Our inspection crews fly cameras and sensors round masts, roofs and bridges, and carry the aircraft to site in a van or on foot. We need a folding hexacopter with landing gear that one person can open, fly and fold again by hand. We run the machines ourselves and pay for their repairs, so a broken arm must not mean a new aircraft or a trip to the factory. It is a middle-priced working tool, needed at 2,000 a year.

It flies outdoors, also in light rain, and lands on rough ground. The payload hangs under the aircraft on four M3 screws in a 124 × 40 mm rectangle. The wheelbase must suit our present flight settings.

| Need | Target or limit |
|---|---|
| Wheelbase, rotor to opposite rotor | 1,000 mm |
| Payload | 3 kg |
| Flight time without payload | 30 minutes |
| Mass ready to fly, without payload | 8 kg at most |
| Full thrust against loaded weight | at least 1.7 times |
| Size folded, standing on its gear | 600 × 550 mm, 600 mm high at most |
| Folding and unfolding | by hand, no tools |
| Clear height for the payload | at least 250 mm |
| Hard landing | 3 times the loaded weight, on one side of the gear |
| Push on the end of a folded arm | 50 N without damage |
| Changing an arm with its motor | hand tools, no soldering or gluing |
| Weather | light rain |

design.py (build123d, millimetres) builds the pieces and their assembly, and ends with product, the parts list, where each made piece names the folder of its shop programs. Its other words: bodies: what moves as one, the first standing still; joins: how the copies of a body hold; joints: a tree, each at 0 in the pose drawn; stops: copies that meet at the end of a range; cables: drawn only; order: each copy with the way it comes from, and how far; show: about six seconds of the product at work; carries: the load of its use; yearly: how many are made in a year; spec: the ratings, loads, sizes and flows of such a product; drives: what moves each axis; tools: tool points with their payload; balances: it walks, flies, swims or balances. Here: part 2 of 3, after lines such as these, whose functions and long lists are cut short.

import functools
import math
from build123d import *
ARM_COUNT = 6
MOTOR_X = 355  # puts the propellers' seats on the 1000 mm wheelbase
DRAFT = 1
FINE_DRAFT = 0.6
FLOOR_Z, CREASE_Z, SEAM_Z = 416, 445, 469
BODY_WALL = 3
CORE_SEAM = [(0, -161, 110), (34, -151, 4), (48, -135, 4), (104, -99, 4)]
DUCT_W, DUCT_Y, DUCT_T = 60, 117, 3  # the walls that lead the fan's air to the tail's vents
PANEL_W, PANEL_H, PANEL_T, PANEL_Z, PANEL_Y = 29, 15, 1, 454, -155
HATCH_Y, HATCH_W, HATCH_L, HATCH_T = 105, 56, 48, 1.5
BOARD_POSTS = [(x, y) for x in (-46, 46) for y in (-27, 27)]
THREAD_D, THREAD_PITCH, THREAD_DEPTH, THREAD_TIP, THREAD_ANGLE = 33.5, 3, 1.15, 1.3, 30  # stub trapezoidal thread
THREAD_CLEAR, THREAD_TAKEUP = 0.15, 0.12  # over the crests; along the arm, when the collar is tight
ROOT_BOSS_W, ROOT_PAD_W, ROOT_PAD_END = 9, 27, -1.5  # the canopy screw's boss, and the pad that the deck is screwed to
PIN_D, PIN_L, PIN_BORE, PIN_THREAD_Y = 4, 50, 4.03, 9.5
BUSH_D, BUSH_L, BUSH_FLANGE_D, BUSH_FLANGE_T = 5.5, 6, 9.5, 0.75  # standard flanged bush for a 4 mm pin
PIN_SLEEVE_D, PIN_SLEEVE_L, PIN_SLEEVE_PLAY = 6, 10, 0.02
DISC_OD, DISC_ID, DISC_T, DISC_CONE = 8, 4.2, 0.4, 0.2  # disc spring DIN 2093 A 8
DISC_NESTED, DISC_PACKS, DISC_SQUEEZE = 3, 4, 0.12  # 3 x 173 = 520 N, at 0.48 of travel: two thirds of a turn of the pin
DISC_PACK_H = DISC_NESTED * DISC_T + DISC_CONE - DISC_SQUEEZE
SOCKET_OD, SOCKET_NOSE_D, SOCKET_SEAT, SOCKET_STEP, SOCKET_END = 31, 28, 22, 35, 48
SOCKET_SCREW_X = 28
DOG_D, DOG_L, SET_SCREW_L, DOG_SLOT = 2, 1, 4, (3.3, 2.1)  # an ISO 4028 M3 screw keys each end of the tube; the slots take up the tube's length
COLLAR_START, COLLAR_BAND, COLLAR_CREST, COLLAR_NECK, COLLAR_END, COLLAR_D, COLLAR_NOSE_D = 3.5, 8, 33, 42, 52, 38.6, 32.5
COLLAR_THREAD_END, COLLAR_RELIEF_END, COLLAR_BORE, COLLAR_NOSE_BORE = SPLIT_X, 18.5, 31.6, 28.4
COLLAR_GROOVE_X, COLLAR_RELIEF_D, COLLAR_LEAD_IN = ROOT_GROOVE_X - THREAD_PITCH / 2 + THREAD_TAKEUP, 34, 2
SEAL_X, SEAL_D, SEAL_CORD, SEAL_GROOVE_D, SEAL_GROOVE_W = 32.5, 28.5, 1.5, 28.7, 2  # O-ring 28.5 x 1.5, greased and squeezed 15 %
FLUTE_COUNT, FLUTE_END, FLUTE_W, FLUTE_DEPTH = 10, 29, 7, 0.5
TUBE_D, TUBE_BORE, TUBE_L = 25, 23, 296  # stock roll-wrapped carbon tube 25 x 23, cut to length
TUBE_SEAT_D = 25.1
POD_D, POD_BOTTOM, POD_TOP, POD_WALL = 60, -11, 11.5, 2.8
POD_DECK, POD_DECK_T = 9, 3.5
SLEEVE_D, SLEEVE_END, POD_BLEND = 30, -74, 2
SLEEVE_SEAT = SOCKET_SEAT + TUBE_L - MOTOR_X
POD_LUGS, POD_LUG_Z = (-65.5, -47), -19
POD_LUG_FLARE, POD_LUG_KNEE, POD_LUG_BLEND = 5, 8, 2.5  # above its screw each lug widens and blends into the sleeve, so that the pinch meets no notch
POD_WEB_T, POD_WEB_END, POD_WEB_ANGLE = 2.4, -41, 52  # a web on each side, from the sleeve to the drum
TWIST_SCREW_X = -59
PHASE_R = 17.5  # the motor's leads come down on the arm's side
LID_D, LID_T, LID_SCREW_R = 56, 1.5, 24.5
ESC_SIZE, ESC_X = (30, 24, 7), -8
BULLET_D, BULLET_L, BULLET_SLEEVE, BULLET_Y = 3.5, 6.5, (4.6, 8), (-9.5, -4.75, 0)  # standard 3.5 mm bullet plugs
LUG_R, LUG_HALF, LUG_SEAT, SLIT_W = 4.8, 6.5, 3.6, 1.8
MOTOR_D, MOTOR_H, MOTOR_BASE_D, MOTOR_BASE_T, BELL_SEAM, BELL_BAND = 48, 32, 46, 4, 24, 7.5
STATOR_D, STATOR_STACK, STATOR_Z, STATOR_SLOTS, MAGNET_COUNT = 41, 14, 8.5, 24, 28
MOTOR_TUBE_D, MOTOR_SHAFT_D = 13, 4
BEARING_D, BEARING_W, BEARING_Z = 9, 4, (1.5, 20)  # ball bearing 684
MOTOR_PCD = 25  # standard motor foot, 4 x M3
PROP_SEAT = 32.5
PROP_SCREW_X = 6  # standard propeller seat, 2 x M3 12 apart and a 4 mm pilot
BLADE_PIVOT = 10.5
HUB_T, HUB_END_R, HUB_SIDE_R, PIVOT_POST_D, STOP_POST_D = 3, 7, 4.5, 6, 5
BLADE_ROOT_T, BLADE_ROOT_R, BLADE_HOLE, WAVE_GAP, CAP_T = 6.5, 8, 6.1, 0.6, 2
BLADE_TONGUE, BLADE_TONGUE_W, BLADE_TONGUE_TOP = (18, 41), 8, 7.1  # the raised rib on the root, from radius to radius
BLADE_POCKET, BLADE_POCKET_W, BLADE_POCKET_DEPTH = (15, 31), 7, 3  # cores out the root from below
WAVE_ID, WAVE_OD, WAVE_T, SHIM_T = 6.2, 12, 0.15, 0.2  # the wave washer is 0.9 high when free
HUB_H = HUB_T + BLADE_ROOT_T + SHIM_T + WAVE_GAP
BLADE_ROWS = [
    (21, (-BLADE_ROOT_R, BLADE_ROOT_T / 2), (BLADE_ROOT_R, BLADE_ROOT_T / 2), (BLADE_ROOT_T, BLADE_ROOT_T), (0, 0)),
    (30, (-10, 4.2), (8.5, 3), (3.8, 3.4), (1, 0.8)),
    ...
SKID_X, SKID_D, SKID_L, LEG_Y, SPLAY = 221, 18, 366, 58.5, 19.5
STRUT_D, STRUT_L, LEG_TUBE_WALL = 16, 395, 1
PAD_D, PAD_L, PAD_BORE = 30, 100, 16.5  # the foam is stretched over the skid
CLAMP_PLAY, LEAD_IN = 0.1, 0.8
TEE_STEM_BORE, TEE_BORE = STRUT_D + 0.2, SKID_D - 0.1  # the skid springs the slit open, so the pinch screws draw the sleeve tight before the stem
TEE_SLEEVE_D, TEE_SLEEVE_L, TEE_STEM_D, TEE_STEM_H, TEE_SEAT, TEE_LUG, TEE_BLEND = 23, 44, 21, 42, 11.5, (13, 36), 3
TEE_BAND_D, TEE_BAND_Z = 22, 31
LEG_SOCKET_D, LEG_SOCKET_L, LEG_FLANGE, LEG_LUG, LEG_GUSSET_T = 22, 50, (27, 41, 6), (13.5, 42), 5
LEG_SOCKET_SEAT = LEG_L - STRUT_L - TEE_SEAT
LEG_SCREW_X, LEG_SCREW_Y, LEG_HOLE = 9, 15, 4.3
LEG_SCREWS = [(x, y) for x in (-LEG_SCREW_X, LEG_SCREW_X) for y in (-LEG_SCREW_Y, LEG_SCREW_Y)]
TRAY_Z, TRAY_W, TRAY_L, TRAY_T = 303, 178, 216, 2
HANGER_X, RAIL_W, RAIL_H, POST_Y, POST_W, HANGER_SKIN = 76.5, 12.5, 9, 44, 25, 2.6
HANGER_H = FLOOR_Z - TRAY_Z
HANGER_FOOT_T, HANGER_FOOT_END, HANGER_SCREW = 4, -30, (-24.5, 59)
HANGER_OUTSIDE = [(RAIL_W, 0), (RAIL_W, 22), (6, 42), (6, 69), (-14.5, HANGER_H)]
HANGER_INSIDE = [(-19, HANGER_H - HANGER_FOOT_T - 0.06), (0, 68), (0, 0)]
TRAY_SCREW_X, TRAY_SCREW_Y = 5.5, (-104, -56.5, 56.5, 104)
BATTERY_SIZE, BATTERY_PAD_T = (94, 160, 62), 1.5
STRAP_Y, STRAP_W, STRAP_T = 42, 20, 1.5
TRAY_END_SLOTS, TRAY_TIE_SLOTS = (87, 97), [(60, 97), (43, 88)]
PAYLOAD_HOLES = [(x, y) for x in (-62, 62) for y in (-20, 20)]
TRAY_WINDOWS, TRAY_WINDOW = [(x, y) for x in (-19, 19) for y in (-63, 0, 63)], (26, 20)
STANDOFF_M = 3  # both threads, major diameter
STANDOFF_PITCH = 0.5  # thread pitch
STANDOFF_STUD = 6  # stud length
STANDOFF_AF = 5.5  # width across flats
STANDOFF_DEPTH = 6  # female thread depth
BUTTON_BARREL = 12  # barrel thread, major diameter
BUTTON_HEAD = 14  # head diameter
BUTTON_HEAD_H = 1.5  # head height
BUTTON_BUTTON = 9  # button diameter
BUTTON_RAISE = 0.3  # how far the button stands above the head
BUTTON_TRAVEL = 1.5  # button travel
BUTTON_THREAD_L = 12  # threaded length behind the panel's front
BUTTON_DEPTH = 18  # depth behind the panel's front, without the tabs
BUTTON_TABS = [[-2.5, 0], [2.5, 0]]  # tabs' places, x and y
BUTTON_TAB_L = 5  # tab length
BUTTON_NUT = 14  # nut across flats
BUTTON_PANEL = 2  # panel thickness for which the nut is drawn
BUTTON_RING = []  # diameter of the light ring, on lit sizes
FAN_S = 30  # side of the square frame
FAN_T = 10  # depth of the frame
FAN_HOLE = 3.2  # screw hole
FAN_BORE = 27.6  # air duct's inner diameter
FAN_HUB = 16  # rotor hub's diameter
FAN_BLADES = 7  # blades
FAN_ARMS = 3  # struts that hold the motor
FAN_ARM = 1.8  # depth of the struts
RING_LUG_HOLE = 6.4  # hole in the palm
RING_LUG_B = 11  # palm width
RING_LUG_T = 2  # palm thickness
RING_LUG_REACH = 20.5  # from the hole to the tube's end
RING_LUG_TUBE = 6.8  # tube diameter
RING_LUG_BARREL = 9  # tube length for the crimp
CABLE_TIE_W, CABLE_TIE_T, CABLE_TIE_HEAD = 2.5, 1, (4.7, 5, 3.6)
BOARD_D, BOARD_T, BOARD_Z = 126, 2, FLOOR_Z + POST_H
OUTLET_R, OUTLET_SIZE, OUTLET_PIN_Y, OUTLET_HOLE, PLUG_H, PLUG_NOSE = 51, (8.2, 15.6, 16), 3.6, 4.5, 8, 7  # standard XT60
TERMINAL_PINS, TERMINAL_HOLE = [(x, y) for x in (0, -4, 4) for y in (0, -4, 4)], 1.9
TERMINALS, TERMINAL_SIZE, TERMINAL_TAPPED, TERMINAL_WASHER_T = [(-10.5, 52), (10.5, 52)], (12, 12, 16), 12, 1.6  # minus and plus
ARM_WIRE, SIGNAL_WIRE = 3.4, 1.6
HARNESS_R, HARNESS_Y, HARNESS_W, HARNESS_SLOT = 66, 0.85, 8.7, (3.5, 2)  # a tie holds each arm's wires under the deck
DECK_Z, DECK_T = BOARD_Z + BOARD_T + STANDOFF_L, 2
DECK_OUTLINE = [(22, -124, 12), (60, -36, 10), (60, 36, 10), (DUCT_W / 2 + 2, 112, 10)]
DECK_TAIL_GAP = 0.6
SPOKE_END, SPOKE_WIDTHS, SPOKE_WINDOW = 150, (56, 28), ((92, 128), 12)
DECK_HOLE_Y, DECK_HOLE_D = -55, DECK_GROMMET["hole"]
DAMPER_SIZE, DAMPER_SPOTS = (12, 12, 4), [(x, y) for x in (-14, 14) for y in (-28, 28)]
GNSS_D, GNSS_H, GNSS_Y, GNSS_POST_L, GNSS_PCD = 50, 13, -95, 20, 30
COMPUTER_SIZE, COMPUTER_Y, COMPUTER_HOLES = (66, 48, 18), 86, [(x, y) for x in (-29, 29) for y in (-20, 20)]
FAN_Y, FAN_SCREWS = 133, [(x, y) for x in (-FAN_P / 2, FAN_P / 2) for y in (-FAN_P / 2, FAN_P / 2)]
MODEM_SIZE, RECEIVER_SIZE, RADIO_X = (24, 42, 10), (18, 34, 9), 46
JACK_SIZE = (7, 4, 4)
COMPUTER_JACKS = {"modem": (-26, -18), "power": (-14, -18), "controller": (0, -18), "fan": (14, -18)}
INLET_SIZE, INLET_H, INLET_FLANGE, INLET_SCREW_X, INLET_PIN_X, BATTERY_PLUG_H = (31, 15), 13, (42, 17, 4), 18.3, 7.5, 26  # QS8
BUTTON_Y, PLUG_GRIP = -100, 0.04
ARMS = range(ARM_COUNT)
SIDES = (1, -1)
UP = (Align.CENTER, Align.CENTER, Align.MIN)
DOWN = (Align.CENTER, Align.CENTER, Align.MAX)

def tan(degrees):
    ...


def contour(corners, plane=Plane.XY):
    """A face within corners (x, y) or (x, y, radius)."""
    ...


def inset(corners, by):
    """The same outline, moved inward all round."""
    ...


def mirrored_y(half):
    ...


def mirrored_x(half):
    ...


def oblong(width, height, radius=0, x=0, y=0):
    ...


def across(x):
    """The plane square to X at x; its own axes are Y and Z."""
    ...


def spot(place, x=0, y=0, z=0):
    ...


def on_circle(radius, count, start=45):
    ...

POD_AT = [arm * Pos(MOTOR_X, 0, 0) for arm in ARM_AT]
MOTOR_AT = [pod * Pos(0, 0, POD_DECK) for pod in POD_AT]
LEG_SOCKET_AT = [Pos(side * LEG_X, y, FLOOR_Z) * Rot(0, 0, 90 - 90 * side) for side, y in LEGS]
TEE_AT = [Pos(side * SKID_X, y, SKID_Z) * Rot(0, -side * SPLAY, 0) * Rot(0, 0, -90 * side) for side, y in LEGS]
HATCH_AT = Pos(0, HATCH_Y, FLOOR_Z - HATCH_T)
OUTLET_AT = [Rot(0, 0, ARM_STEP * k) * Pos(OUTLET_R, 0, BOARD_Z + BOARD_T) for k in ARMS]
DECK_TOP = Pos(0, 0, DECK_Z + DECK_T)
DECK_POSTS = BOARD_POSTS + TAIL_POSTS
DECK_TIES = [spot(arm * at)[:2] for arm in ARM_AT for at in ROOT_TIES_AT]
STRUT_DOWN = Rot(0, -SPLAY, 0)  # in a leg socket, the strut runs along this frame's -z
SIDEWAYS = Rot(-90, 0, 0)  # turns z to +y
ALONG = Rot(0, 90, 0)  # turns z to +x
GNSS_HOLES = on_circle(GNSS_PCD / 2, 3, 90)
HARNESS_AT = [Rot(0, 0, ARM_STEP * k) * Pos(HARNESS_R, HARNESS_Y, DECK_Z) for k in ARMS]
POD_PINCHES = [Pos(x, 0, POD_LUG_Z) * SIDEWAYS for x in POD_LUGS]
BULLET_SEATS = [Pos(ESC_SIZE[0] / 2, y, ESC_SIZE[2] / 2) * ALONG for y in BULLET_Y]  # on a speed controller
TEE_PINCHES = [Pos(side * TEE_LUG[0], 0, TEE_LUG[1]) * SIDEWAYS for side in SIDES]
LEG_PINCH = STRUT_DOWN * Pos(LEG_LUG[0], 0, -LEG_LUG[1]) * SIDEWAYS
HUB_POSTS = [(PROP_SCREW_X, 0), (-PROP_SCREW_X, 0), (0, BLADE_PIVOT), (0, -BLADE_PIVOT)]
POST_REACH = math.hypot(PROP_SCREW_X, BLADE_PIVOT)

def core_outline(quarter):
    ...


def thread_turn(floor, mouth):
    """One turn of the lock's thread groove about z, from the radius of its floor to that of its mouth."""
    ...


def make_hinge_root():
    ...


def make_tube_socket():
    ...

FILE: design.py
@functools.cache
def collar_moulding():
    """The lock collar before its thread is cut."""
    r, bore = COLLAR_D / 2, COLLAR_BORE / 2
    with BuildPart() as flute:
        floor = lambda x: r - FLUTE_DEPTH - (COLLAR_CREST - x) * tan(FINE_DRAFT)
        loft([contour(mirrored_x([(FLUTE_W / 2 - 1 + wide, floor(x)), (FLUTE_W / 2 + 1 + wide, floor(x) + 1.6)]), across(x)) for x, wide in ((COLLAR_BAND, 0.15), (FLUTE_END, -0.15))], ruled=True)
    with BuildPart() as collar:
        revolve(contour([(COLLAR_START + COLLAR_LEAD_IN, bore + 0.1), (COLLAR_START, COLLAR_RELIEF_D / 2 + 0.1), (COLLAR_START, r - 0.9, 0.5), (COLLAR_BAND, r - 0.82), (COLLAR_BAND + 1.5, r - 0.25), (COLLAR_CREST, r, 2),
                         (COLLAR_NECK, COLLAR_NOSE_D / 2 + 0.12, 2), (COLLAR_END, COLLAR_NOSE_D / 2, 0.8), (COLLAR_END, COLLAR_NOSE_BORE / 2 + 0.2),
                         (SOCKET_STEP, COLLAR_NOSE_BORE / 2), (SOCKET_STEP, bore - 0.2)]), Axis.X)
        with Locations(*[Rot(360 * i / FLUTE_COUNT, 0, 0) for i in range(FLUTE_COUNT)]):
            add(flute.part, mode=Mode.SUBTRACT)
    return collar.part


def make_lock_collar():
    relief = COLLAR_RELIEF_D / 2
    groove = thread_turn(THREAD_D / 2 + THREAD_CLEAR, COLLAR_BORE / 2 - 0.3)
    with BuildPart() as collar:
        add(collar_moulding())
        revolve(contour([(COLLAR_THREAD_END, 0), (COLLAR_THREAD_END, relief), (COLLAR_RELIEF_END, relief), (COLLAR_RELIEF_END, 0)]), Axis.X, mode=Mode.SUBTRACT)
        for turn in range(5):
            with Locations(Pos(COLLAR_GROOVE_X + turn * THREAD_PITCH, 0) * ALONG):
                add(groove, mode=Mode.SUBTRACT)
    return collar.part


def make_arm_tube():
    with BuildPart() as tube:
        with BuildSketch(across(0)):
            Circle(TUBE_D / 2)
            Circle(TUBE_BORE / 2, mode=Mode.SUBTRACT)
        extrude(amount=TUBE_L)
        with BuildSketch():  # both slots are cut in one set-up, so that they lie in line
            with Locations((SOCKET_SCREW_X - SOCKET_SEAT, 0), (MOTOR_X + TWIST_SCREW_X - SOCKET_SEAT, 0)):
                SlotOverall(*DOG_SLOT)
        extrude(amount=TUBE_D, mode=Mode.SUBTRACT)
    return tube.part


@functools.cache
def pinch_holes(reach=6):
    """Along z: the head's counterbore above, the hole, and the nut's hexagon below."""
    with BuildPart() as holes:
        Cylinder(1.65, 2 * LUG_SEAT)
        with BuildSketch(Plane.XY.offset(LUG_SEAT)):
            Circle(2.95)
        extrude(amount=reach, taper=-DRAFT)
        extrude(contour(on_circle(5.6 / math.sqrt(3), 6, 0), Plane.XY.rotated((180, 0, 0)).offset(LUG_SEAT)), reach, taper=-DRAFT)
    return holes.part


@functools.cache
def pod_port():
    """The cables' way from the tube into the drum, which an XT60 plug passes."""
    with BuildPart() as port:
        with BuildSketch(across(SLEEVE_SEAT)):
            Circle(TUBE_BORE / 2 - 0.5)
        with BuildSketch(across(-POD_D / 2 + 6)):
            with Locations((0, -1.5)):
                Ellipse(10.6, 6.8)
        loft()
    return port.part


@functools.cache
def pod_moulding():
    """The pod before the tube's seat is bored."""
    r, under, lid = POD_D / 2, POD_DECK - POD_DECK_T, POD_BOTTOM + LID_T
    with BuildPart() as lug:
        extrude(contour([(-LUG_R + 0.05, POD_LUG_Z - LUG_R, LUG_R - 0.2), (LUG_R - 0.05, POD_LUG_Z - LUG_R, LUG_R - 0.2), (LUG_R + 1.2, -9), (-LUG_R - 1.2, -9)], Plane.XZ), SLEEVE_D / 2, both=True)
        extrude(contour(mirrored_x([(LUG_HALF - 0.1, -25), (LUG_HALF + 0.05, POD_LUG_Z, POD_LUG_KNEE), (LUG_HALF + POD_LUG_FLARE, -8)]), across(-10)), 20, mode=Mode.INTERSECT)
    with BuildPart() as room:
        revolve(contour([(0, under), (r - POD_WALL - 0.3, under, 1), (r - POD_WALL, lid), (LID_D / 2 + 0.1, lid), (LID_D / 2 + 0.2, POD_BOTTOM - 4), (0, POD_BOTTOM - 4)], Plane.XZ), Axis.Z)
        with BuildSketch(Plane.XY.offset(lid)):
            with PolarLocations(LID_SCREW_R + 2, 4, 45):
                SlotCenterToCenter(4, 5.8)
        extrude(amount=under - lid, taper=-DRAFT, mode=Mode.SUBTRACT)
    with BuildPart() as pod:
        revolve(contour([(0, POD_BOTTOM), (r - 0.2, POD_BOTTOM, 0.5), (r, 0), (r - 0.2, POD_TOP, 0.6), (0, POD_TOP)], Plane.XZ), Axis.Z)
        with BuildSketch(across(SLEEVE_SEAT)):
            Circle(SLEEVE_D / 2)
        with BuildSketch(across(-r + 6)):
            Ellipse(16.5, -POD_BOTTOM - 0.7)
        loft()
        fillet([edge for edge in pod.edges().filter_by(GeomType.BSPLINE) if edge.bounding_box().min.X > -r - 1], POD_BLEND)
        with BuildSketch(across(SLEEVE_END)):
            Circle(SLEEVE_D / 2)
        extrude(amount=SLEEVE_SEAT - SLEEVE_END)
        with Locations(*[(x, 0) for x in POD_LUGS]):
            add(lug.part)
        fillet(pod.edges(Select.NEW), POD_LUG_BLEND)
        on_drum = [(r - 0.6) * f(math.radians(POD_WEB_ANGLE)) for f in (math.cos, math.sin)]
        webs = contour(mirrored_y([(POD_WEB_END - 2, 1 - SLEEVE_D / 2), (-on_drum[0], -on_drum[1])]))
        for side in SIDES:
            extrude(webs, side * POD_WEB_T / 2, taper=10)
        add(room.part, mode=Mode.SUBTRACT)
        with Locations((0, 0, POD_DECK)):  # the well in which the motor stands
            Cone(r - 2.6, r - 2.3, 8, align=UP, mode=Mode.SUBTRACT)
        with BuildSketch(Plane.XY.offset(under)):
            Circle(5)
            with PolarLocations(MOTOR_PCD / 2, 4, 45):
                Circle(1.65)
            with Locations((-PHASE_R, 0)):
                SlotOverall(14, 6, rotation=90)
        extrude(amount=POD_DECK_T, mode=Mode.SUBTRACT)
        with Locations(*[(x, y, lid) for x, y in on_circle(LID_SCREW_R, 4)]):
            Cone(1.22, 1.1, 10, align=UP, mode=Mode.SUBTRACT)
            with Locations((0, 0, 10)):  # cored from the well
                Cone(1.6, 1.75, POD_DECK - lid - 10, align=UP, mode=Mode.SUBTRACT)
        add(pod_port(), mode=Mode.SUBTRACT)
        add(pod_bore_core(), mode=Mode.SUBTRACT)
        extrude(contour(mirrored_x([(SLIT_W / 2 + 0.2, -26), (SLIT_W / 2 - 0.1, -10)]), across(SLEEVE_END)), SLEEVE_SEAT - SLEEVE_END, mode=Mode.SUBTRACT)
        with Locations(*POD_PINCHES):
            add(pinch_holes(), mode=Mode.SUBTRACT)
    return pod.part


@functools.cache
def pod_bore_core():
    with BuildPart() as core:
        with BuildSketch(across(SLEEVE_SEAT)):
            Circle(TUBE_SEAT_D / 2 - 0.45)
        extrude(amount=SLEEVE_END - SLEEVE_SEAT - 1, taper=-0.55)
    return core.part


def make_motor_pod():
    with BuildPart() as pod:
        add(pod_moulding())
        with BuildSketch(across(SLEEVE_END)):
            Circle(TUBE_SEAT_D / 2)
        extrude(amount=SLEEVE_SEAT - SLEEVE_END, mode=Mode.SUBTRACT)
        revolve(contour([(SLEEVE_END, 0), (SLEEVE_END, TUBE_SEAT_D / 2 + 0.5), (SLEEVE_END + 1, TUBE_SEAT_D / 2 - 0.5), (SLEEVE_END + 1, 0)]), Axis.X, mode=Mode.SUBTRACT)  # lead-in
        with Locations((TWIST_SCREW_X, 0, 0)):
            Cylinder(1.5, SLEEVE_D, align=UP, mode=Mode.SUBTRACT)  # M3
    return pod.part


def make_pod_lid():
    with BuildPart() as lid:
        with BuildSketch():
            Circle(LID_D / 2)
            with PolarLocations(LID_SCREW_R, 4, 45):
                Circle(1.6, mode=Mode.SUBTRACT)
            with PolarLocations(LID_SCREW_R, 4):
                Circle(1.5, mode=Mode.SUBTRACT)  # drains, of which one always lies at the low side
        extrude(amount=LID_T)
    return lid.part


# ================================ Propeller ================================
def hub_outline():
    with BuildSketch() as outline:
        with Locations(*HUB_POSTS[:2]):
            Circle(HUB_SIDE_R)
        with Locations(*HUB_POSTS[2:]):
            Circle(HUB_END_R)
        side, end = Vector(PROP_SCREW_X, 0), Vector(0, BLADE_PIVOT)
        normal = hub_flank()
        a, b = side + normal * HUB_SIDE_R, end + normal * HUB_END_R
        add(contour(mirrored_x(mirrored_y([(b.X, -b.Y), (a.X, -a.Y)]))))
    return outline.sketch


def hub_flank():
    """The normal of the line that touches the hub's side and end arcs."""
    angle = math.atan2(BLADE_PIVOT, -PROP_SCREW_X) - math.acos((HUB_SIDE_R - HUB_END_R) / POST_REACH)
    return Vector(math.cos(angle), math.sin(angle))


def make_prop_hub():
    with BuildPart() as hub:
        extrude(hub_outline(), HUB_T)
        with BuildSketch():
            with Locations(*HUB_POSTS[:2]):
                Circle(STOP_POST_D / 2)
            with Locations(*HUB_POSTS[2:]):
                Circle(PIVOT_POST_D / 2)
        extrude(amount=HUB_H)
        with BuildSketch():
            Circle(MOTOR_SHAFT_D / 2 + 0.015)
            with Locations(*HUB_POSTS[:2]):
                Circle(1.6)
            with Locations(*HUB_POSTS[2:]):
                Circle(1.5)  # M3
        extrude(amount=HUB_H, mode=Mode.SUBTRACT)
    return hub.part


def make_prop_cap():
    with BuildPart() as cap:
        extrude(hub_outline(), CAP_T)
        with Locations(*HUB_POSTS):
            Cylinder(1.6, CAP_T, align=UP, mode=Mode.SUBTRACT)
    return cap.part


def blade_section(radius, lead, trail, lands, rises, hand):
    """A flat-bellied aerofoil with a small land at each edge."""
    point = lambda share, lift: Vector(hand * (lead[0] + (trail[0] - lead[0]) * share), radius - BLADE_PIVOT, lead[1] + (trail[1] - lead[1]) * share + lift)
    curves = [[point(0, s * lands[0] / 2), point(0.08, s * (lands[0] / 2 + rise)), point(0.5, s * (lands[1] / 2 + rise)), point(1, s * lands[1] / 2)] for s, rise in zip(SIDES, rises)]
    back, belly = curves
    return Face(Wire([Edge.make_bezier(*back), Edge.make_line(back[-1], belly[-1]), Edge.make_bezier(*belly[::-1]), Edge.make_line(belly[0], back[0])]))


@functools.cache
def blade_moulding(hand):
    """A blade along +y from its pivot, with a skin across its eye; hand 1 leads toward -x and turns anticlockwise."""
    near, far = (radius - BLADE_PIVOT for radius in BLADE_TONGUE)
    with BuildPart() as wing:
        loft([blade_section(*row, hand) for row in BLADE_ROWS], ruled=True)
        with BuildSketch():
            Circle(BLADE_ROOT_R)
            Rectangle(2 * BLADE_ROOT_R, BLADE_ROWS[0][0] - BLADE_PIVOT, align=(Align.CENTER, Align.MIN))
        extrude(amount=BLADE_ROOT_T)
        add(blade_tongue(near, far, hand))
        first, last = BLADE_POCKET
        extrude(contour(oblong(BLADE_POCKET_W, last - first, 1.5, 0, (first + last) / 2 - BLADE_PIVOT)), BLADE_POCKET_DEPTH, taper=5, mode=Mode.SUBTRACT)
        with Locations(Pos(0, 0, BLADE_ROOT_T), Rot(180, 0, 0)):
            Cone(BLADE_HOLE / 2 - 0.4, BLADE_HOLE / 2 - 0.3, BLADE_ROOT_T / 2 - 1, align=DOWN, mode=Mode.SUBTRACT)
    return wing.part


def blade_tongue(near, far, hand):
    chords = [contour([(hand * lead[0], lead[1]), (hand * trail[0], trail[1]), (hand * trail[0], 12), (hand * lead[0], 12)], Plane.XZ.offset(BLADE_PIVOT - radius))
              for radius, lead, trail, *_ in [(BLADE_PIVOT, *BLADE_ROWS[0][1:]), *BLADE_ROWS[:4]]]
    with BuildPart() as above_chord:
        loft(chords, ruled=True)
    with BuildPart() as tongue:
        with BuildSketch(Plane.XY.offset(BLADE_TONGUE_TOP)):
            with Locations((0, (near + far) / 2)):
                SlotOverall(far - near, BLADE_TONGUE_W, rotation=90)
        extrude(amount=-BLADE_TONGUE_TOP, taper=-5)
        add(above_chord.part, mode=Mode.INTERSECT)
    return tongue.part


def blade(hand):
    with BuildPart() as wing:
        add(blade_moulding(hand))
        Cylinder(BLADE_HOLE / 2, BLADE_ROOT_T, align=UP, mode=Mode.SUBTRACT)
    return wing.part


def make_blade_ccw():
    return blade(1)


def make_blade_cw():
    with BuildPart() as wing:
        mirror(blade(1), Plane.YZ)
    return wing.part


# ================================ Landing gear and tray ================================
def leg_tube(diameter, length):
    with BuildPart() as tube:
        with BuildSketch():
            Circle(diameter / 2)
            Circle(diameter / 2 - LEG_TUBE_WALL, mode=Mode.SUBTRACT)
        extrude(amount=length)
    return tube.part


def make_strut():
    return leg_tube(STRUT_D, STRUT_L)


def make_skid():
    return leg_tube(SKID_D, SKID_L)


def make_skid_pad():
    with BuildPart() as pad:
        revolve(contour([(PAD_BORE / 2, 0), (PAD_D / 2, 0, 3), (PAD_D / 2, PAD_L, 3), (PAD_BORE / 2, PAD_L)], Plane.XZ), Axis.Z)
    return pad.part


def lead_in(bore):
    """The chamfer at the mouth of a bore that runs down from the origin."""
    with BuildPart() as mouth:
        Cone(bore / 2, bore / 2 + LEAD_IN, LEAD_IN / tan(30), align=DOWN)
    return mouth.part


@functools.cache
def tee_sleeve_core(side):
    """The half of the skid's seat that opens toward this side."""
    with BuildPart() as core:
        with Locations(Rot(0, 90 * side, 0)):
            Cylinder(TEE_BORE / 2, TEE_SLEEVE_L / 2, align=UP)
            with Locations((0, 0, TEE_SLEEVE_L / 2)):
                add(lead_in(TEE_BORE))
    return core.part


@functools.cache
def tee_stem_core():
    """The strut's seat and the slit that opens both seats."""
    with BuildPart() as core:
        with Locations((0, 0, TEE_SEAT)):
            Cylinder(TEE_STEM_BORE / 2, TEE_STEM_H, align=UP)
        with Locations((0, 0, TEE_STEM_H)):
            add(lead_in(TEE_STEM_BORE))
        extrude(contour(mirrored_x([(SLIT_W / 2 - 0.2, SKID_D / 2 - 1), (SLIT_W / 2 + 0.3, TEE_STEM_H + TEE_SEAT)]), across(-TEE_SLEEVE_L / 2)), TEE_SLEEVE_L)
    return core.part


def make_t_clamp():
    x, z = TEE_LUG
    with BuildPart() as tee:
        with BuildSketch(across(-TEE_SLEEVE_L / 2)):
            Circle(TEE_SLEEVE_D / 2)
        extrude(amount=TEE_SLEEVE_L)
        Cylinder(TEE_STEM_D / 2, TEE_STEM_H, align=UP)
        fillet(tee.edges().filter_by(GeomType.BSPLINE), TEE_BLEND)
        with Locations((0, 0, TEE_BAND_Z)):
            Cylinder(TEE_BAND_D / 2, TEE_STEM_H - TEE_BAND_Z, align=UP)
        ears = contour(mirrored_x([(6, z - LUG_R - 2), (x + LUG_R, z - LUG_R, LUG_R - 0.3), (x + LUG_R, z + LUG_R, LUG_R - 0.3)]), Plane.XZ)
        for side in SIDES:
            extrude(ears, side * LUG_HALF, taper=DRAFT)
        for side in SIDES:
            add(tee_sleeve_core(side), mode=Mode.SUBTRACT)
        add(tee_stem_core(), mode=Mode.SUBTRACT)
        with Locations(*TEE_PINCHES):
            add(pinch_holes(), mode=Mode.SUBTRACT)
    return tee.part


@functools.cache
def leg_socket_core():
    """The strut's seat and its slit, about the strut's axis."""
    with BuildPart() as core:
        with Locations((0, 0, -LEG_SOCKET_SEAT)):
            Cylinder((STRUT_D + CLAMP_PLAY) / 2, LEG_SOCKET_L, align=DOWN)
        with Locations(Pos(0, 0, -LEG_SOCKET_L) * Rot(180, 0, 0)):
            add(lead_in(STRUT_D + CLAMP_PLAY))
        extrude(contour(mirrored_x([(SLIT_W / 2 - 0.2, -22), (SLIT_W / 2 + 0.2, -LEG_SOCKET_L - LEG_SOCKET_SEAT)]), across(0)), LEG_LUG[0] + LUG_R + 1)
    return core.part


@functools.cache
def leg_socket_pocket():
    with BuildPart() as pocket:
        with Locations((0, 0, 2.5 - LEG_SOCKET_SEAT)):
            Cone(STRUT_D / 2, STRUT_D / 2 + 0.3, LEG_SOCKET_SEAT + 4, align=UP)
    return pocket.part


@functools.cache
def leg_socket_moulding():
    (width, length, thick), (x, down) = LEG_FLANGE, LEG_LUG
    with BuildPart() as barrel:
        Cylinder(LEG_SOCKET_D / 2, LEG_SOCKET_L, align=DOWN)
        Cylinder(LEG_SOCKET_D / 2, 6, align=UP)
        ear = contour([(5, -down + 22), (5, -down - LUG_R - 1), (x + LUG_R, -down - LUG_R, LUG_R - 0.3), (x + LUG_R, -down + LUG_R - 1, LUG_R)], Plane.XZ)
        for side in SIDES:
            extrude(ear, side * LUG_HALF, taper=DRAFT)
        gusset = contour([(-LEG_SOCKET_D / 2 - 3.3, 0), (-LEG_SOCKET_D / 2 - 3.3, -2), (-LEG_SOCKET_D / 2 + 1, -32), (-9, -32), (-9, 0)], Plane.XZ)
        spine = contour([(9, -5), (LEG_SOCKET_D / 2 - 0.5, -5), (x + 2.5, -down + 9), (9, -down + 9)], Plane.XZ)
        for rib in (gusset, spine):
            for side in SIDES:
                extrude(rib, side * LEG_GUSSET_T / 2, taper=DRAFT)
    with BuildPart() as flange:
        extrude(contour(mirrored_y([(-width / 2 - 0.4, 0), (-width / 2, -length / 2, 4), (width / 2, -length / 2, 4), (width / 2 + 0.4, 0)])), -thick - 1)
        extrude(contour([(-length / 2, 0), (length / 2, 0), (length / 2, -thick), (0, -thick - length / 2 * tan(0.55)), (-length / 2, -thick)], across(-width)), 2 * width, mode=Mode.INTERSECT)
    with BuildPart() as socket:
        with Locations(STRUT_DOWN):
            add(barrel.part)
        split(bisect_by=Plane.XY, keep=Keep.BOTTOM)
        add(flange.part)
        for side in SIDES:  # webs between barrel and flange
            loft([contour([(-1.4 + thin, -1), (1.4 - thin, -1), (1.4 - thin + low * tan(SPLAY / 2), -low), (-1.4 + thin + low * tan(SPLAY / 2), -low)], Plane.XZ.offset(side * y)) for y, low, thin in ((9, 22, 0), (length / 2 - 1, thick + 0.5, 0.15))], ruled=True)
        with Locations(STRUT_DOWN):
            add(leg_socket_core(), mode=Mode.SUBTRACT)
            add(leg_socket_pocket(), mode=Mode.SUBTRACT)
        with Locations(LEG_PINCH):
            add(pinch_holes(), mode=Mode.SUBTRACT)
    return socket.part


def make_leg_socket():
    with BuildPart() as socket:
        add(leg_socket_moulding())
        with Locations(*LEG_SCREWS):
            Cylinder(LEG_HOLE / 2, LEG_FLANGE[2] + 0.5, align=DOWN, mode=Mode.SUBTRACT)
    return socket.part


@functools.cache
def hanger_pockets():
    """The pockets in the inner face of posts and rail."""
    middle, rib = POST_Y + POST_W / 2, 2.6
    skin = [(x - HANGER_SKIN - (0.3 if z > 60 else 0), z) for x, z in HANGER_OUTSIDE]
    with BuildPart() as pockets:
        for end in SIDES:
            near, far, low = POST_Y + rib, POST_Y + POST_W - rib, RAIL_H
            gusset = [(near - 12, low, 0.8), (far, low, 1), (far, 38, 2), (near, 38, 2), (near, low + 11, 2)]
            for corners in ([(end * y, z, r) for y, z, r in gusset], oblong(far - near, 27.5, 2, end * middle, 53.75)):
                extrude(contour(corners, across(-1)), RAIL_W, taper=DRAFT)
            extrude(contour(oblong(POST_W - 2 * rib - 0.5, 36, 2, end * middle, 87.5), across(-20)), 24, taper=DRAFT)
            for y0, y1 in ((1.2, middle - 3.2), (middle + 3.2, TRAY_SCREW_Y[-1] - 3.2)):
                extrude(contour(oblong(y1 - y0, 4, 1, end * (y0 + y1) / 2, RAIL_H / 2), across(-1)), RAIL_W, taper=DRAFT)
        extrude(contour([*skin, (-40, HANGER_H), (-40, 0)], Plane.XZ), TRAY_L, both=True, mode=Mode.INTERSECT)
    return pockets.part


@functools.cache
def hanger_holes(end):
    """For the screws into the body (1) and the screws of the tray (-1)."""
    with BuildPart() as holes:
        if end > 0:
            with Locations(*[(HANGER_SCREW[0], side * HANGER_SCREW[1], HANGER_H) for side in SIDES]):
                Cone(2.15, 2.25, HANGER_FOOT_T + 0.5, align=DOWN)
        else:
            with Locations(*[(TRAY_SCREW_X, y) for y in TRAY_SCREW_Y]):
                Cone(1.24, 1.14, RAIL_H - 1, align=UP)
    return holes.part


def make_hanger():
    depth, post = RAIL_W - HANGER_FOOT_END, POST_Y + POST_W
    grow = -HANGER_FOOT_END * tan(FINE_DRAFT)
    with BuildPart() as hanger:
        outline = mirrored_x([(TRAY_L / 2, -2), (TRAY_L / 2, RAIL_H, 1.5), (post, RAIL_H, 2), (post, HANGER_H + 2)])
        extrude(contour(inset(outline, -grow), across(HANGER_FOOT_END)), depth, taper=FINE_DRAFT)
        window = mirrored_x([(POST_Y - 12, RAIL_H, 3), (POST_Y, RAIL_H + 12, 3), (POST_Y, HANGER_H - 12, 6)])
        extrude(contour(inset(window, grow), across(HANGER_FOOT_END)), depth, taper=-FINE_DRAFT, mode=Mode.SUBTRACT)
        side = [*HANGER_OUTSIDE, (HANGER_FOOT_END, HANGER_H), (HANGER_FOOT_END, HANGER_H - HANGER_FOOT_T + 0.06), *HANGER_INSIDE]
        extrude(contour(side, Plane.XZ), TRAY_L, both=True, mode=Mode.INTERSECT)
        add(hanger_pockets(), mode=Mode.SUBTRACT)
        for end in SIDES:
            add(hanger_holes(end), mode=Mode.SUBTRACT)
    return hanger.part

def make_tray():
    with BuildPart() as tray:
        with BuildSketch():
            RectangleRounded(TRAY_W, TRAY_L, 3)
            with Locations(*[(side * (HANGER_X + TRAY_SCREW_X), y) for side in SIDES for y in TRAY_SCREW_Y], *PAYLOAD_HOLES):
                Circle(1.7, mode=Mode.SUBTRACT)
            with Locations(*[(side * (BATTERY_SIZE[0] + STRAP_T) / 2, end * STRAP_Y) for side in SIDES for end in SIDES]):
                SlotOverall(STRAP_W + 5, 4, rotation=90, mode=Mode.SUBTRACT)
            with Locations(*[(0, end * y) for end in SIDES for y in TRAY_END_SLOTS]):
                SlotOverall(STRAP_W + 5, 4, mode=Mode.SUBTRACT)
            with Locations(*[(side * x, end * y) for side in SIDES for end in SIDES for x, y in TRAY_TIE_SLOTS]):
                SlotOverall(8, 4, mode=Mode.SUBTRACT)
            with Locations(*TRAY_WINDOWS):
                RectangleRounded(*TRAY_WINDOW, 4, mode=Mode.SUBTRACT)
        extrude(amount=TRAY_T)
    return tray.part


def make_battery_pad():
    with BuildPart() as pad:
        with BuildSketch():
            RectangleRounded(BATTERY_SIZE[0], BATTERY_SIZE[1] - 6, 6)
        extrude(amount=BATTERY_PAD_T)
    return pad.part


# ================================ Board and deck ================================
def make_power_board():
    with BuildPart() as board:
        with BuildSketch():
            Circle(BOARD_D / 2)
            with Locations(*BOARD_POSTS):
                Circle(1.6, mode=Mode.SUBTRACT)
            with Locations(*[(x + i, y + j) for x, y in TERMINALS for i, j in TERMINAL_PINS]):
                Circle(TERMINAL_HOLE / 2, mode=Mode.SUBTRACT)
            with Locations(*[spot(at, 0, side * OUTLET_PIN_Y)[:2] for at in OUTLET_AT for side in SIDES]):
                Circle(OUTLET_HOLE / 2, mode=Mode.SUBTRACT)
        extrude(amount=BOARD_T)
    return board.part


def deck_blank():
    """The deck before the fan's holes are tapped."""
    (near, far), window = SPOKE_WINDOW
    with BuildSketch() as spoke:
        add(contour(mirrored_y([(0, -SPOKE_WIDTHS[0] / 2), (SPOKE_END, -SPOKE_WIDTHS[1] / 2, 2)])))
        add(contour(oblong(24, ROOT_BOSS_W + 0.4, 1, SPOKE_END + 1)), mode=Mode.SUBTRACT)  # the fork that finds the root's boss
        with Locations(((near + far) / 2, 0)):
            SlotOverall(far - near, window, mode=Mode.SUBTRACT)
    with BuildSketch() as tail:  # the lid of the fan's duct
        add(contour(inset(core_outline(CORE_SEAM), BODY_WALL + DECK_TAIL_GAP)))
        add(contour(oblong(DUCT_W + 4, 80, 0, 0, FAN_Y)), mode=Mode.INTERSECT)
    with BuildPart() as deck:
        with BuildSketch():
            add(contour(mirrored_x(DECK_OUTLINE)))
            add(tail.sketch)
            with PolarLocations(0, ARM_COUNT):
                add(spoke.sketch)
            with Locations(*DECK_POSTS, *DECK_TIES, *[(x, COMPUTER_Y + y) for x, y in COMPUTER_HOLES], *[(x, GNSS_Y + y) for x, y in GNSS_HOLES]):
                Circle(1.7, mode=Mode.SUBTRACT)
            with Locations(*[at * Pos(0, side * (HARNESS_W + HARNESS_SLOT[1]) / 2, -DECK_Z) for at in HARNESS_AT for side in SIDES]):
                RectangleRounded(*HARNESS_SLOT, 0.4, mode=Mode.SUBTRACT)
            with Locations((0, DECK_HOLE_Y)):
                Circle(DECK_HOLE_D / 2, mode=Mode.SUBTRACT)
            with Locations((0, FAN_Y)):
                Circle(FAN_BORE / 2, mode=Mode.SUBTRACT)
        extrude(amount=DECK_T)
    return deck.part


def make_deck():
    with BuildPart() as deck:
        add(deck_blank())
        with Locations(*[(x, FAN_Y + y) for x, y in FAN_SCREWS]):
            Cylinder(1.5, DECK_T, align=UP, mode=Mode.SUBTRACT)  # M3
    return deck.part


# ================================ Bought units ================================
def make_motor_base():
    with BuildPart() as base:
        Cylinder(MOTOR_BASE_D / 2, MOTOR_BASE_T, align=UP)
        with PolarLocations(PHASE_R, 4):
            Box(6, 12, 2 * MOTOR_BASE_T, mode=Mode.SUBTRACT)
        Cylinder(MOTOR_TUBE_D / 2, BEARING_Z[1] + BEARING_W, align=UP)
        Cylinder(BEARING_D / 2 - 1, MOTOR_H, align=UP, mode=Mode.SUBTRACT)
        with Locations((0, 0, BEARING_Z[0] + BEARING_W - 10), (0, 0, BEARING_Z[1])):
            Cylinder(BEARING_D / 2, 10, align=UP, mode=Mode.SUBTRACT)
        with PolarLocations(MOTOR_PCD / 2, 4, 45):
            Cylinder(1.5, MOTOR_BASE_T, align=UP, mode=Mode.SUBTRACT)
    return base.part


def make_motor_stator():
    r, hub, top = STATOR_D / 2, MOTOR_TUBE_D / 2, STATOR_Z + STATOR_STACK
    with BuildPart() as stator:
        revolve(contour([(hub, STATOR_Z), (11, STATOR_Z), (11, STATOR_Z - 3), (r - 1.2, STATOR_Z - 3), (r - 1.2, STATOR_Z), (r, STATOR_Z),
                         (r, top), (r - 1.2, top), (r - 1.2, top + 3), (11, top + 3), (11, top), (hub, top)], Plane.XZ), Axis.Z)
        with PolarLocations(r - 2, STATOR_SLOTS, 7.5):
            Box(8, 0.8, 2 * MOTOR_H, mode=Mode.SUBTRACT)
    return stator.part


def make_motor_bearing():
    with BuildPart() as bearing:
        Cylinder(BEARING_D / 2, BEARING_W, align=UP)
        Cylinder(MOTOR_SHAFT_D / 2 + 0.02, BEARING_W, align=UP, mode=Mode.SUBTRACT)
    return bearing.part


def make_motor_magnet_ring():
    low = MOTOR_BASE_T + 0.6
    with BuildPart() as ring:
        with BuildSketch(Plane.XY.offset(low)):
            Circle(MOTOR_D / 2)
            Circle(MOTOR_D / 2 - 1.4, mode=Mode.SUBTRACT)
        extrude(amount=BELL_SEAM - low)
        revolve(contour([(MOTOR_D / 2 + 0.5, BELL_BAND - 1), (MOTOR_D / 2 - 0.5, BELL_BAND), (MOTOR_D / 2 + 0.5, BELL_BAND + 1)], Plane.XZ), Axis.Z, mode=Mode.SUBTRACT)
        with BuildSketch(Plane.XY.offset(STATOR_Z)):
            with PolarLocations(STATOR_D / 2 + 1.3, MAGNET_COUNT):
                Rectangle(2, 3.8)
        extrude(amount=STATOR_STACK)
    return ring.part


def make_motor_bell():
    r, shaft, top_bearing = MOTOR_D / 2, MOTOR_SHAFT_D / 2, BEARING_Z[1] + BEARING_W
    grooves = [p for z in (BELL_SEAM + 2, BELL_SEAM + 4.5) for p in ((r, z - 0.5), (r - 0.5, z), (r, z + 0.5))]
    with BuildPart() as bell:
        revolve(contour([(0, 0), (shaft, 0), (shaft, BEARING_Z[0] - 0.65), (shaft - 0.4, BEARING_Z[0] - 0.65), (shaft - 0.4, BEARING_Z[0]), (shaft, BEARING_Z[0]),
                         (shaft, top_bearing + 0.05), (2.8, top_bearing + 0.05), (2.8, top_bearing + 1), (9, top_bearing + 1), (9, MOTOR_H - 2), (r - 2.5, MOTOR_H - 3), (r - 2.5, BELL_SEAM), (r, BELL_SEAM),
                         *grooves, (r, MOTOR_H - 2), (r - 1.5, MOTOR_H - 0.8), (11, MOTOR_H), (11, PROP_SEAT), (shaft, PROP_SEAT), (shaft, PROP_SEAT + 3), (shaft - 0.4, PROP_SEAT + 3.4), (0, PROP_SEAT + 3.4)], Plane.XZ), Axis.Z)
        with Locations(*[(x, y, PROP_SEAT) for x, y in HUB_POSTS[:2]]):
            Cylinder(1.5, 7, align=DOWN, mode=Mode.SUBTRACT)
    return bell.part


def make_motor_clip():
    with BuildPart() as clip:
        with BuildSketch():
            Circle(3.5)
            Circle(MOTOR_SHAFT_D / 2 - 0.4, mode=Mode.SUBTRACT)
            add(contour([(0, -1.2), (4, -1.8), (4, 1.8), (0, 1.2)]), mode=Mode.SUBTRACT)
        extrude(amount=0.6)
    return clip.part


def cased_unit(width, length, height, radius=2, jacks=()):
    with BuildPart() as unit:
        with BuildSketch():
            RectangleRounded(width, length, radius)
        extrude(amount=height)
        chamfer(unit.edges().group_by(Axis.Z)[-1], min(radius / 2, 1))
        for x, y in jacks:
            with Locations((x, y, height)):
                Box(*JACK_SIZE, align=DOWN, mode=Mode.SUBTRACT)
    return unit.part


def make_speed_controller():
    with BuildPart() as controller:
        add(cased_unit(*ESC_SIZE))
        with Locations(*BULLET_SEATS):
            Cylinder(BULLET_D / 2, BULLET_L + 0.5, align=DOWN, mode=Mode.SUBTRACT)
    return controller.part


def make_phase_plug():
    with BuildPart() as plug:
        Cylinder((BULLET_D + PLUG_GRIP) / 2, BULLET_L, align=DOWN)
        chamfer(plug.edges().sort_by(Axis.Z)[0], 0.6)
        Cylinder(BULLET_SLEEVE[0] / 2, BULLET_SLEEVE[1], align=UP)
    return plug.part


def make_battery():
    width, length, height = BATTERY_SIZE
    with BuildPart() as battery:
        Box(width, length, height, align=UP)
        fillet(battery.edges(), 3)
    return battery.part


def make_battery_strap():
    high = TRAY_T + BATTERY_PAD_T + BATTERY_SIZE[2]
    loop = [(-BATTERY_SIZE[0] / 2, 0, 0.3), (BATTERY_SIZE[0] / 2, 0, 0.3), (BATTERY_SIZE[0] / 2, high, 3), (-BATTERY_SIZE[0] / 2, high, 3)]
    with BuildPart() as strap:
        extrude(contour(inset(loop, -STRAP_T), Plane.XZ), STRAP_W / 2, both=True)
        extrude(contour(loop, Plane.XZ), STRAP_W, both=True, mode=Mode.SUBTRACT)
    return strap.part


def make_satellite_receiver():
    with BuildPart() as receiver:
        Cylinder(GNSS_D / 2, GNSS_H, align=UP)
        fillet(receiver.edges().sort_by(Axis.Z)[-1], 4)
        with Locations(*GNSS_HOLES):
            Cylinder(STANDOFF_M / 2, STANDOFF_STUD + 1, align=UP, mode=Mode.SUBTRACT)  # M3
    return receiver.part


def make_mission_computer():
    width, length, height = COMPUTER_SIZE
    with BuildPart() as computer:
        add(cased_unit(*COMPUTER_SIZE, 3, COMPUTER_JACKS.values()))
        with Locations((0, 6, height)):
            with GridLocations(6, 0, 9, 1):
                Box(3, length - 18, 8, mode=Mode.SUBTRACT)  # cooling fins
        with Locations(*COMPUTER_HOLES):
            Cylinder(1.5, 6, align=UP, mode=Mode.SUBTRACT)  # M3
    return computer.part


def make_fan_frame():
    reach = (FAN_BORE - FAN_HUB) / 2 + 1.5
    with BuildPart() as frame:
        with BuildSketch():
            RectangleRounded(FAN_S, FAN_S, 2.5)
            Circle(FAN_BORE / 2, mode=Mode.SUBTRACT)
            with Locations(*FAN_SCREWS):
                Circle(FAN_HOLE / 2, mode=Mode.SUBTRACT)
        extrude(amount=FAN_T)
        with BuildSketch():  # the motor's base and its struts
            Circle(FAN_HUB / 2)
            with PolarLocations(FAN_HUB / 2 - 1 + reach / 2, FAN_ARMS, -90):
                Rectangle(reach, 3.4)
        extrude(amount=FAN_ARM)
    return frame.part


def make_fan_rotor():
    low, high = FAN_ARM + 0.4, FAN_T - 0.5
    tall, tip = high - low - 0.8, FAN_BORE / 2 - 0.5
    with BuildPart() as vane:
        for r, lean in ((FAN_HUB / 2 - 0.6, 48), (tip + 2, 28)):
            c, s = math.cos(math.radians(lean)), math.sin(math.radians(lean))
            half = 0.47 * tall / s
            with BuildSketch(Plane((r, 0, (low + high) / 2), (0, c, s), (1, 0, 0))):
                with BuildLine():
                    ThreePointArc((-half, 0), (0, half * 0.14 + 0.7), (half, 0))
                    ThreePointArc((half, 0), (0, half * 0.14), (-half, 0))
                make_face()
        loft()
        with Locations((0, 0, low)):
            Cylinder(tip, high - low, align=UP, mode=Mode.INTERSECT)
    with BuildPart() as rotor:
        with Locations((0, 0, low)):
            Cylinder(FAN_HUB / 2, high - low, align=UP)
        fillet(rotor.edges().group_by(Axis.Z)[-1], 0.6)
        with PolarLocations(0, FAN_BLADES):
            add(vane.part)
    return rotor.part


def make_lead_terminal():
    with BuildPart() as terminal:
        Box(*TERMINAL_SIZE, align=UP)
        with Locations((0, 0, TERMINAL_SIZE[2])):
            Cylinder(3, TERMINAL_TAPPED, align=DOWN, mode=Mode.SUBTRACT)  # M6
    return terminal.part


def make_lead_lug():
    """As it is crimped on its lead, which leaves along +x."""
    neck = RING_LUG_REACH - RING_LUG_BARREL
    with BuildPart() as lug:
        extrude(contour([(RING_LUG_B / 2, -RING_LUG_B / 2), (RING_LUG_B / 2, RING_LUG_B / 2), (0, RING_LUG_B / 2), (0, -RING_LUG_B / 2)]), RING_LUG_T)
        Cylinder(RING_LUG_B / 2, RING_LUG_T, align=UP)
        Cylinder(RING_LUG_HOLE / 2, RING_LUG_T, align=UP, mode=Mode.SUBTRACT)
        tube = contour(oblong(RING_LUG_TUBE, RING_LUG_TUBE, RING_LUG_TUBE / 2 - 0.1, 0, RING_LUG_TUBE / 2), across(neck))
        loft([contour(oblong(RING_LUG_B, RING_LUG_T, 0.4, 0, RING_LUG_T / 2), across(RING_LUG_B / 2)), tube])
        extrude(tube, RING_LUG_BARREL)
    return lug.part


def keyed(width, length):
    """The section of a power plug: the two corners at its minus pole are cut off, so that it goes in one way only."""
    return mirrored_x([(width / 2 - 2.5, -length / 2), (width / 2, 2.5 - length / 2), (width / 2, length / 2)])


def make_arm_outlet():
    width, length, height = OUTLET_SIZE
    with BuildPart() as outlet:
        extrude(contour(keyed(width, length)), height)
        extrude(contour(keyed(width - 2, length - 2), Plane.XY.offset(height - PLUG_NOSE - 0.5)), height, mode=Mode.SUBTRACT)
    return outlet.part


def make_arm_plug():
    width, length, _ = OUTLET_SIZE
    with BuildPart() as plug:
        extrude(contour(keyed(width, length)), PLUG_H)
        extrude(contour(keyed(width - 2 + PLUG_GRIP, length - 2 + PLUG_GRIP)), -PLUG_NOSE)
    return plug.part


def make_battery_inlet():
    with BuildPart() as inlet:
        with BuildSketch():
            RectangleRounded(*INLET_FLANGE[:2], 2)
        extrude(amount=INLET_FLANGE[2])
        with BuildSketch(Plane.XY.offset(-HATCH_T - 1)):
            RectangleRounded(*INLET_SIZE, 2)
        extrude(amount=INLET_H + HATCH_T + 1)
        extrude(contour(keyed(INLET_SIZE[1] - 2, INLET_SIZE[0] - 2), Plane.XY.rotated((0, 0, -90)).offset(-4)), 13, mode=Mode.SUBTRACT)
        with Locations(*[(side * INLET_SCREW_X, 0) for side in SIDES]):
            Cylinder(1.25, 10, mode=Mode.SUBTRACT)
    return inlet.part


def make_battery_plug():
    with BuildPart() as plug:
        with BuildSketch():
            RectangleRounded(*INLET_SIZE, 2)
        extrude(amount=-BATTERY_PLUG_H)
        extrude(contour(keyed(INLET_SIZE[1] - 2 + PLUG_GRIP, INLET_SIZE[0] - 2 + PLUG_GRIP), Plane.XY.rotated((0, 0, -90))), 11)
    return plug.part


def make_button_body():
    with BuildPart() as body:
        with Locations((0, 0, BUTTON_HEAD_H / 2)):
            Cylinder(BUTTON_HEAD / 2, BUTTON_HEAD_H)
        chamfer(body.edges().sort_by(Axis.Z)[-1], 0.8)
        with Locations((0, 0, -BUTTON_THREAD_L / 2)):
            Cylinder(BUTTON_BARREL / 2, BUTTON_THREAD_L)
        with Locations((0, 0, -BUTTON_DEPTH / 2)):
            Cylinder(BUTTON_BARREL / 2 - 1, BUTTON_DEPTH)  # plastic switch block
        with Locations(*[(x, y, -BUTTON_DEPTH - BUTTON_TAB_L / 2) for x, y in BUTTON_TABS]):
            Box(0.5, 2.2 if BUTTON_BARREL < 14 else 2.8, BUTTON_TAB_L)
        with Locations(*[Location((x, y, -BUTTON_DEPTH - BUTTON_TAB_L + 2), (0, 90, 0)) for x, y in BUTTON_TABS]):
            Cylinder(0.6, 1, mode=Mode.SUBTRACT)
        for ring in BUTTON_RING:  # light ring round the button
            with Locations((0, 0, BUTTON_HEAD_H)):
                Cylinder(ring / 2, 0.5, mode=Mode.SUBTRACT)
        with Locations((0, 0, BUTTON_HEAD_H - 2.6 - BUTTON_TRAVEL)):
            Cylinder(BUTTON_BUTTON / 2 + 0.1, 9, align=(Align.CENTER, Align.CENTER, Align.MIN), mode=Mode.SUBTRACT)
    return body.part


def make_button_button():
    with BuildPart() as button:
        with Locations((0, 0, BUTTON_HEAD_H - 2.5)):
            Cylinder(BUTTON_BUTTON / 2, 2.5 + BUTTON_RAISE, align=(Align.CENTER, Align.CENTER, Align.MIN))
        fillet(button.edges().sort_by(Axis.Z)[-1], 0.25)
    return button.part


def make_button_nut():
    with BuildPart() as nut:
        with BuildSketch(Plane.XY.offset(-BUTTON_PANEL)):
            RegularPolygon(BUTTON_NUT / 2, 6, major_radius=False)
            Circle(BUTTON_BARREL / 2 + 0.04, mode=Mode.SUBTRACT)
        extrude(amount=-3)
    return nut.part


# ================================ Standard parts ================================
def screw(d, length, head, key):
    """head: the outline of the head from its rim up; key: the socket's width and depth."""
    with BuildPart() as part:
        revolve(contour([(0, -length), (0.38 * d, -length), (d / 2, 0.12 * d - length), (d / 2, 0), *head, (0, head[-1][1])], Plane.XZ), Axis.Z)
        extrude(contour(on_circle(key[0] / math.sqrt(3), 6, 0), Plane.XY.offset(head[-1][1])), -key[1], mode=Mode.SUBTRACT)
    return part.part


@functools.cache
def make_cap_screw(d, length):
    r, key = {2.5: (2.25, 2), 3: (2.75, 2.5), 4: (3.5, 3), 6: (5, 5)}[d]
    return screw(d, length, [(r, 0), (r, 0.9 * d), (r - 0.1 * d, d)], (key, 0.5 * d))


@functools.cache
def make_button_screw(d, length):
    r, high, key = 0.95 * d, 0.55 * d, {3: 2, 4: 2.5}[d]
    return screw(d, length, [(r, 0), (r, 0.15 * high), (0.85 * r, 0.6 * high, 0.5 * d), (0.45 * r, high)], (key, 0.6 * high))


def make_tapping_screw(d=2.9, length=9.5):
    with BuildPart() as part:
        revolve(contour([(0, -length), (0.3, -length), (d / 2, 0.8 * d - length), (d / 2, 0), (2.75, 0), (2.75, 1.4), (1.8, 2.4), (0, 2.4)], Plane.XZ), Axis.Z)
        with Locations((0, 0, 2.4)):
            for size in ((2.8, 0.6), (0.6, 2.8)):
                Box(*size, 1.4, align=DOWN, mode=Mode.SUBTRACT)
    return part.part


def make_lock_nut():
    with BuildPart() as nut:
        extrude(contour(on_circle(5.5 / math.sqrt(3), 6, 0)), 2.4)
        Cylinder(2.6, 4, align=UP)
        Cylinder(1.5, 4, align=UP, mode=Mode.SUBTRACT)
    return nut.part


def ring(outside, bore, height, align=UP):
    with BuildPart() as part:
        Cylinder(outside / 2, height, align=align)
        Cylinder(bore / 2, height, align=align, mode=Mode.SUBTRACT)
    return part.part


def make_insert(d, length, hole):
    """Its knurl, which melts into the hole's wall, is left off."""
    return ring(hole, d, length, DOWN)


def make_wave_washer():
    """Three waves, at the working height."""
    rise = (WAVE_GAP - WAVE_T) / 2
    rims = [Edge.make_spline([(x, y, rise + rise * math.cos(3 * math.atan2(y, x))) for x, y in on_circle(d / 2, 36, 0)], periodic=True) for d in (WAVE_ID, WAVE_OD)]
    with BuildPart() as washer:
        extrude(Face.make_surface_from_curves(*rims), amount=WAVE_T, dir=(0, 0, 1))
    return washer.part


def make_dog_screw():
    thread = SET_SCREW_L - DOG_L
    with BuildPart() as part:
        revolve(contour([(0, -SET_SCREW_L), (DOG_D / 2, -SET_SCREW_L), (DOG_D / 2, -thread), (1.5, 0.4 - thread), (1.5, -0.3), (1.2, 0), (0, 0)], Plane.XZ), Axis.Z)
        extrude(contour(on_circle(1.5 / math.sqrt(3), 6, 0)), -1.2, mode=Mode.SUBTRACT)
    return part.part


def make_hinge_bush():
    r, bore, end = BUSH_D / 2, PIN_BORE / 2, BUSH_FLANGE_T - BUSH_L
    with BuildPart() as bush:
        revolve(contour([(bore, end), (r - 0.3, end), (r, end + 0.5), (r, 0), (BUSH_FLANGE_D / 2, 0), (BUSH_FLANGE_D / 2, BUSH_FLANGE_T, 0.15), (bore + 0.2, BUSH_FLANGE_T), (bore, BUSH_FLANGE_T - 0.2)], Plane.XZ), Axis.Z)
    return bush.part


def make_spring_stack():
    """Packs of nested discs, turned face to face, at their working height; both ends bear on their inner edges."""
    cone = DISC_CONE - DISC_SQUEEZE
    with BuildPart() as stack:
        for pack in range(DISC_PACKS):
            inner, outer = (pack * DISC_PACK_H + cone * ((pack + edge) % 2) for edge in (0, 1))
            lands = lambda z: [(DISC_ID / 2, inner + z), (DISC_ID / 2 + 0.3, inner + z), (DISC_OD / 2 - 0.3, outer + z), (DISC_OD / 2, outer + z)]
            revolve(contour(lands(0) + lands(DISC_NESTED * DISC_T)[::-1], Plane.XZ), Axis.Z)
    return stack.part


def make_pin_sleeve():
    with BuildPart() as sleeve:
        add(ring(PIN_SLEEVE_D - PIN_SLEEVE_PLAY, PIN_D + PIN_SLEEVE_PLAY, PIN_SLEEVE_L))
        chamfer(sleeve.edges().filter_by(GeomType.CIRCLE).sort_by(SortBy.RADIUS)[2:], 0.2)
    return sleeve.part


def make_cable_tie():
    """Drawn tight round an arm's wires and the bridge between two of the deck's slots, with its head on top."""
    loop = oblong(HARNESS_W, DECK_T + ARM_WIRE + 0.1, 0.1, 0, (DECK_T - ARM_WIRE - 0.1) / 2)
    with BuildPart() as tie:
        extrude(contour(inset(loop, -CABLE_TIE_T), across(0)), CABLE_TIE_W / 2, both=True)
        extrude(contour([corner[:2] for corner in loop], across(0)), CABLE_TIE_W, both=True, mode=Mode.SUBTRACT)
        with Locations((0, 0, DECK_T)):
            Box(*CABLE_TIE_HEAD, align=UP)
    return tie.part


def make_grommet(hole, bore, panel, outside, flange):
    with BuildPart() as grommet:
        with Locations((0, 0, flange / 2), (0, 0, -panel - flange / 2)):
            Cylinder(outside / 2, flange)
        fillet(grommet.edges(), 0.4 * flange)
        Cylinder(hole / 2, panel, align=DOWN)  # the groove that the panel sits in
        with Locations((0, 0, flange)):
            Cylinder(bore / 2, panel + 2 * flange, align=DOWN, mode=Mode.SUBTRACT)
        fillet(grommet.edges().filter_by(GeomType.CIRCLE).filter_by(lambda e: abs(e.radius - bore / 2) < 0.01), 0.2 * flange)
    return grommet.part


def make_spring_washer(outside, bore, thick):
    with BuildPart() as washer:
        add(ring(outside, bore, thick))
        with Locations(Location((outside / 2, 0, thick / 2), (30, 0, 0))):  # the slanting split
            Box(outside / 2, 0.2 * thick, 4 * thick, mode=Mode.SUBTRACT)
    return washer.part


def make_collar_seal():
    with BuildPart() as seal:
        Torus((SEAL_D + SEAL_CORD) / 2, SEAL_CORD / 2)
    return seal.part


def make_standoff(length):
    up, down = (Align.CENTER, Align.CENTER, Align.MIN), (Align.CENTER, Align.CENTER, Align.MAX)
    with BuildPart() as standoff:
        Cylinder(0.59 * STANDOFF_AF, length, align=up)
        chamfer(standoff.edges().filter_by(GeomType.CIRCLE), 0.08 * STANDOFF_AF)  # turned ends, which cut the hexagon's corners
        with BuildSketch():
            RegularPolygon(STANDOFF_AF / 2, 6, major_radius=False, rotation=30)
        extrude(amount=length, mode=Mode.INTERSECT)
        with Locations((0, 0, length)):
            Cylinder(STANDOFF_M / 2, STANDOFF_DEPTH, align=down, mode=Mode.SUBTRACT)  # female thread, at its major diameter
        Cylinder(STANDOFF_M / 2 - 0.65 * STANDOFF_PITCH, 1.5 * STANDOFF_PITCH, align=down)  # undercut
        with Locations((0, 0, -1.5 * STANDOFF_PITCH)):
            Cylinder(STANDOFF_M / 2, STANDOFF_STUD - 1.5 * STANDOFF_PITCH, align=down)  # stud
        chamfer(standoff.edges().group_by(Axis.Z)[0], 0.6 * STANDOFF_PITCH)
    return standoff.part


# ================================ Assembly ================================
CW_ARMS, CCW_ARMS = ARMS[0::2], ARMS[1::2]
FLIP = Rot(180, 0, 0)
PINCH_SCREW, PINCH_NUT = Pos(0, 0, LUG_SEAT), Pos(0, 0, -LUG_SEAT) * FLIP
PINCHES = [*[pod * at for pod in POD_AT for at in POD_PINCHES], *[tee * at for tee in TEE_AT for at in TEE_PINCHES], *[socket * LEG_PINCH for socket in LEG_SOCKET_AT]]
MOTOR_SCREW_AT = [motor * Pos(x, y, -POD_DECK_T) * FLIP for motor in MOTOR_AT for x, y in on_circle(MOTOR_PCD / 2, 4)]
INLET_AT = HATCH_AT * Pos(0, 0, HATCH_T)
BUTTON_AT = Pos(0, BUTTON_Y, FLOOR_Z) * FLIP
LUG_AT = [Pos(x, y, BOARD_Z + BOARD_T + TERMINAL_SIZE[2]) * Rot(0, 0, 90) for x, y in TERMINALS]
BATTERY_Z = TRAY_Z + BATTERY_PAD_T
CONTROLLER_AT = DECK_TOP * Pos(0, 0, DAMPER_SIZE[2])
COMPUTER_AT, FAN_AT, MODEM_AT, RECEIVER_AT = (DECK_TOP * Pos(x, y) for x, y in ((0, COMPUTER_Y), (0, FAN_Y), (-RADIO_X, 0), (RADIO_X, 0)))
LAMP_AT = Pos(0, PANEL_Y, PANEL_Z) * SIDEWAYS

if __name__ == "__main__":
    hinge_root, tube_socket, lock_collar, arm_tube, motor_pod, pod_lid = make_hinge_root(), make_tube_socket(), make_lock_collar(), make_arm_tube(), make_motor_pod(), make_pod_lid()
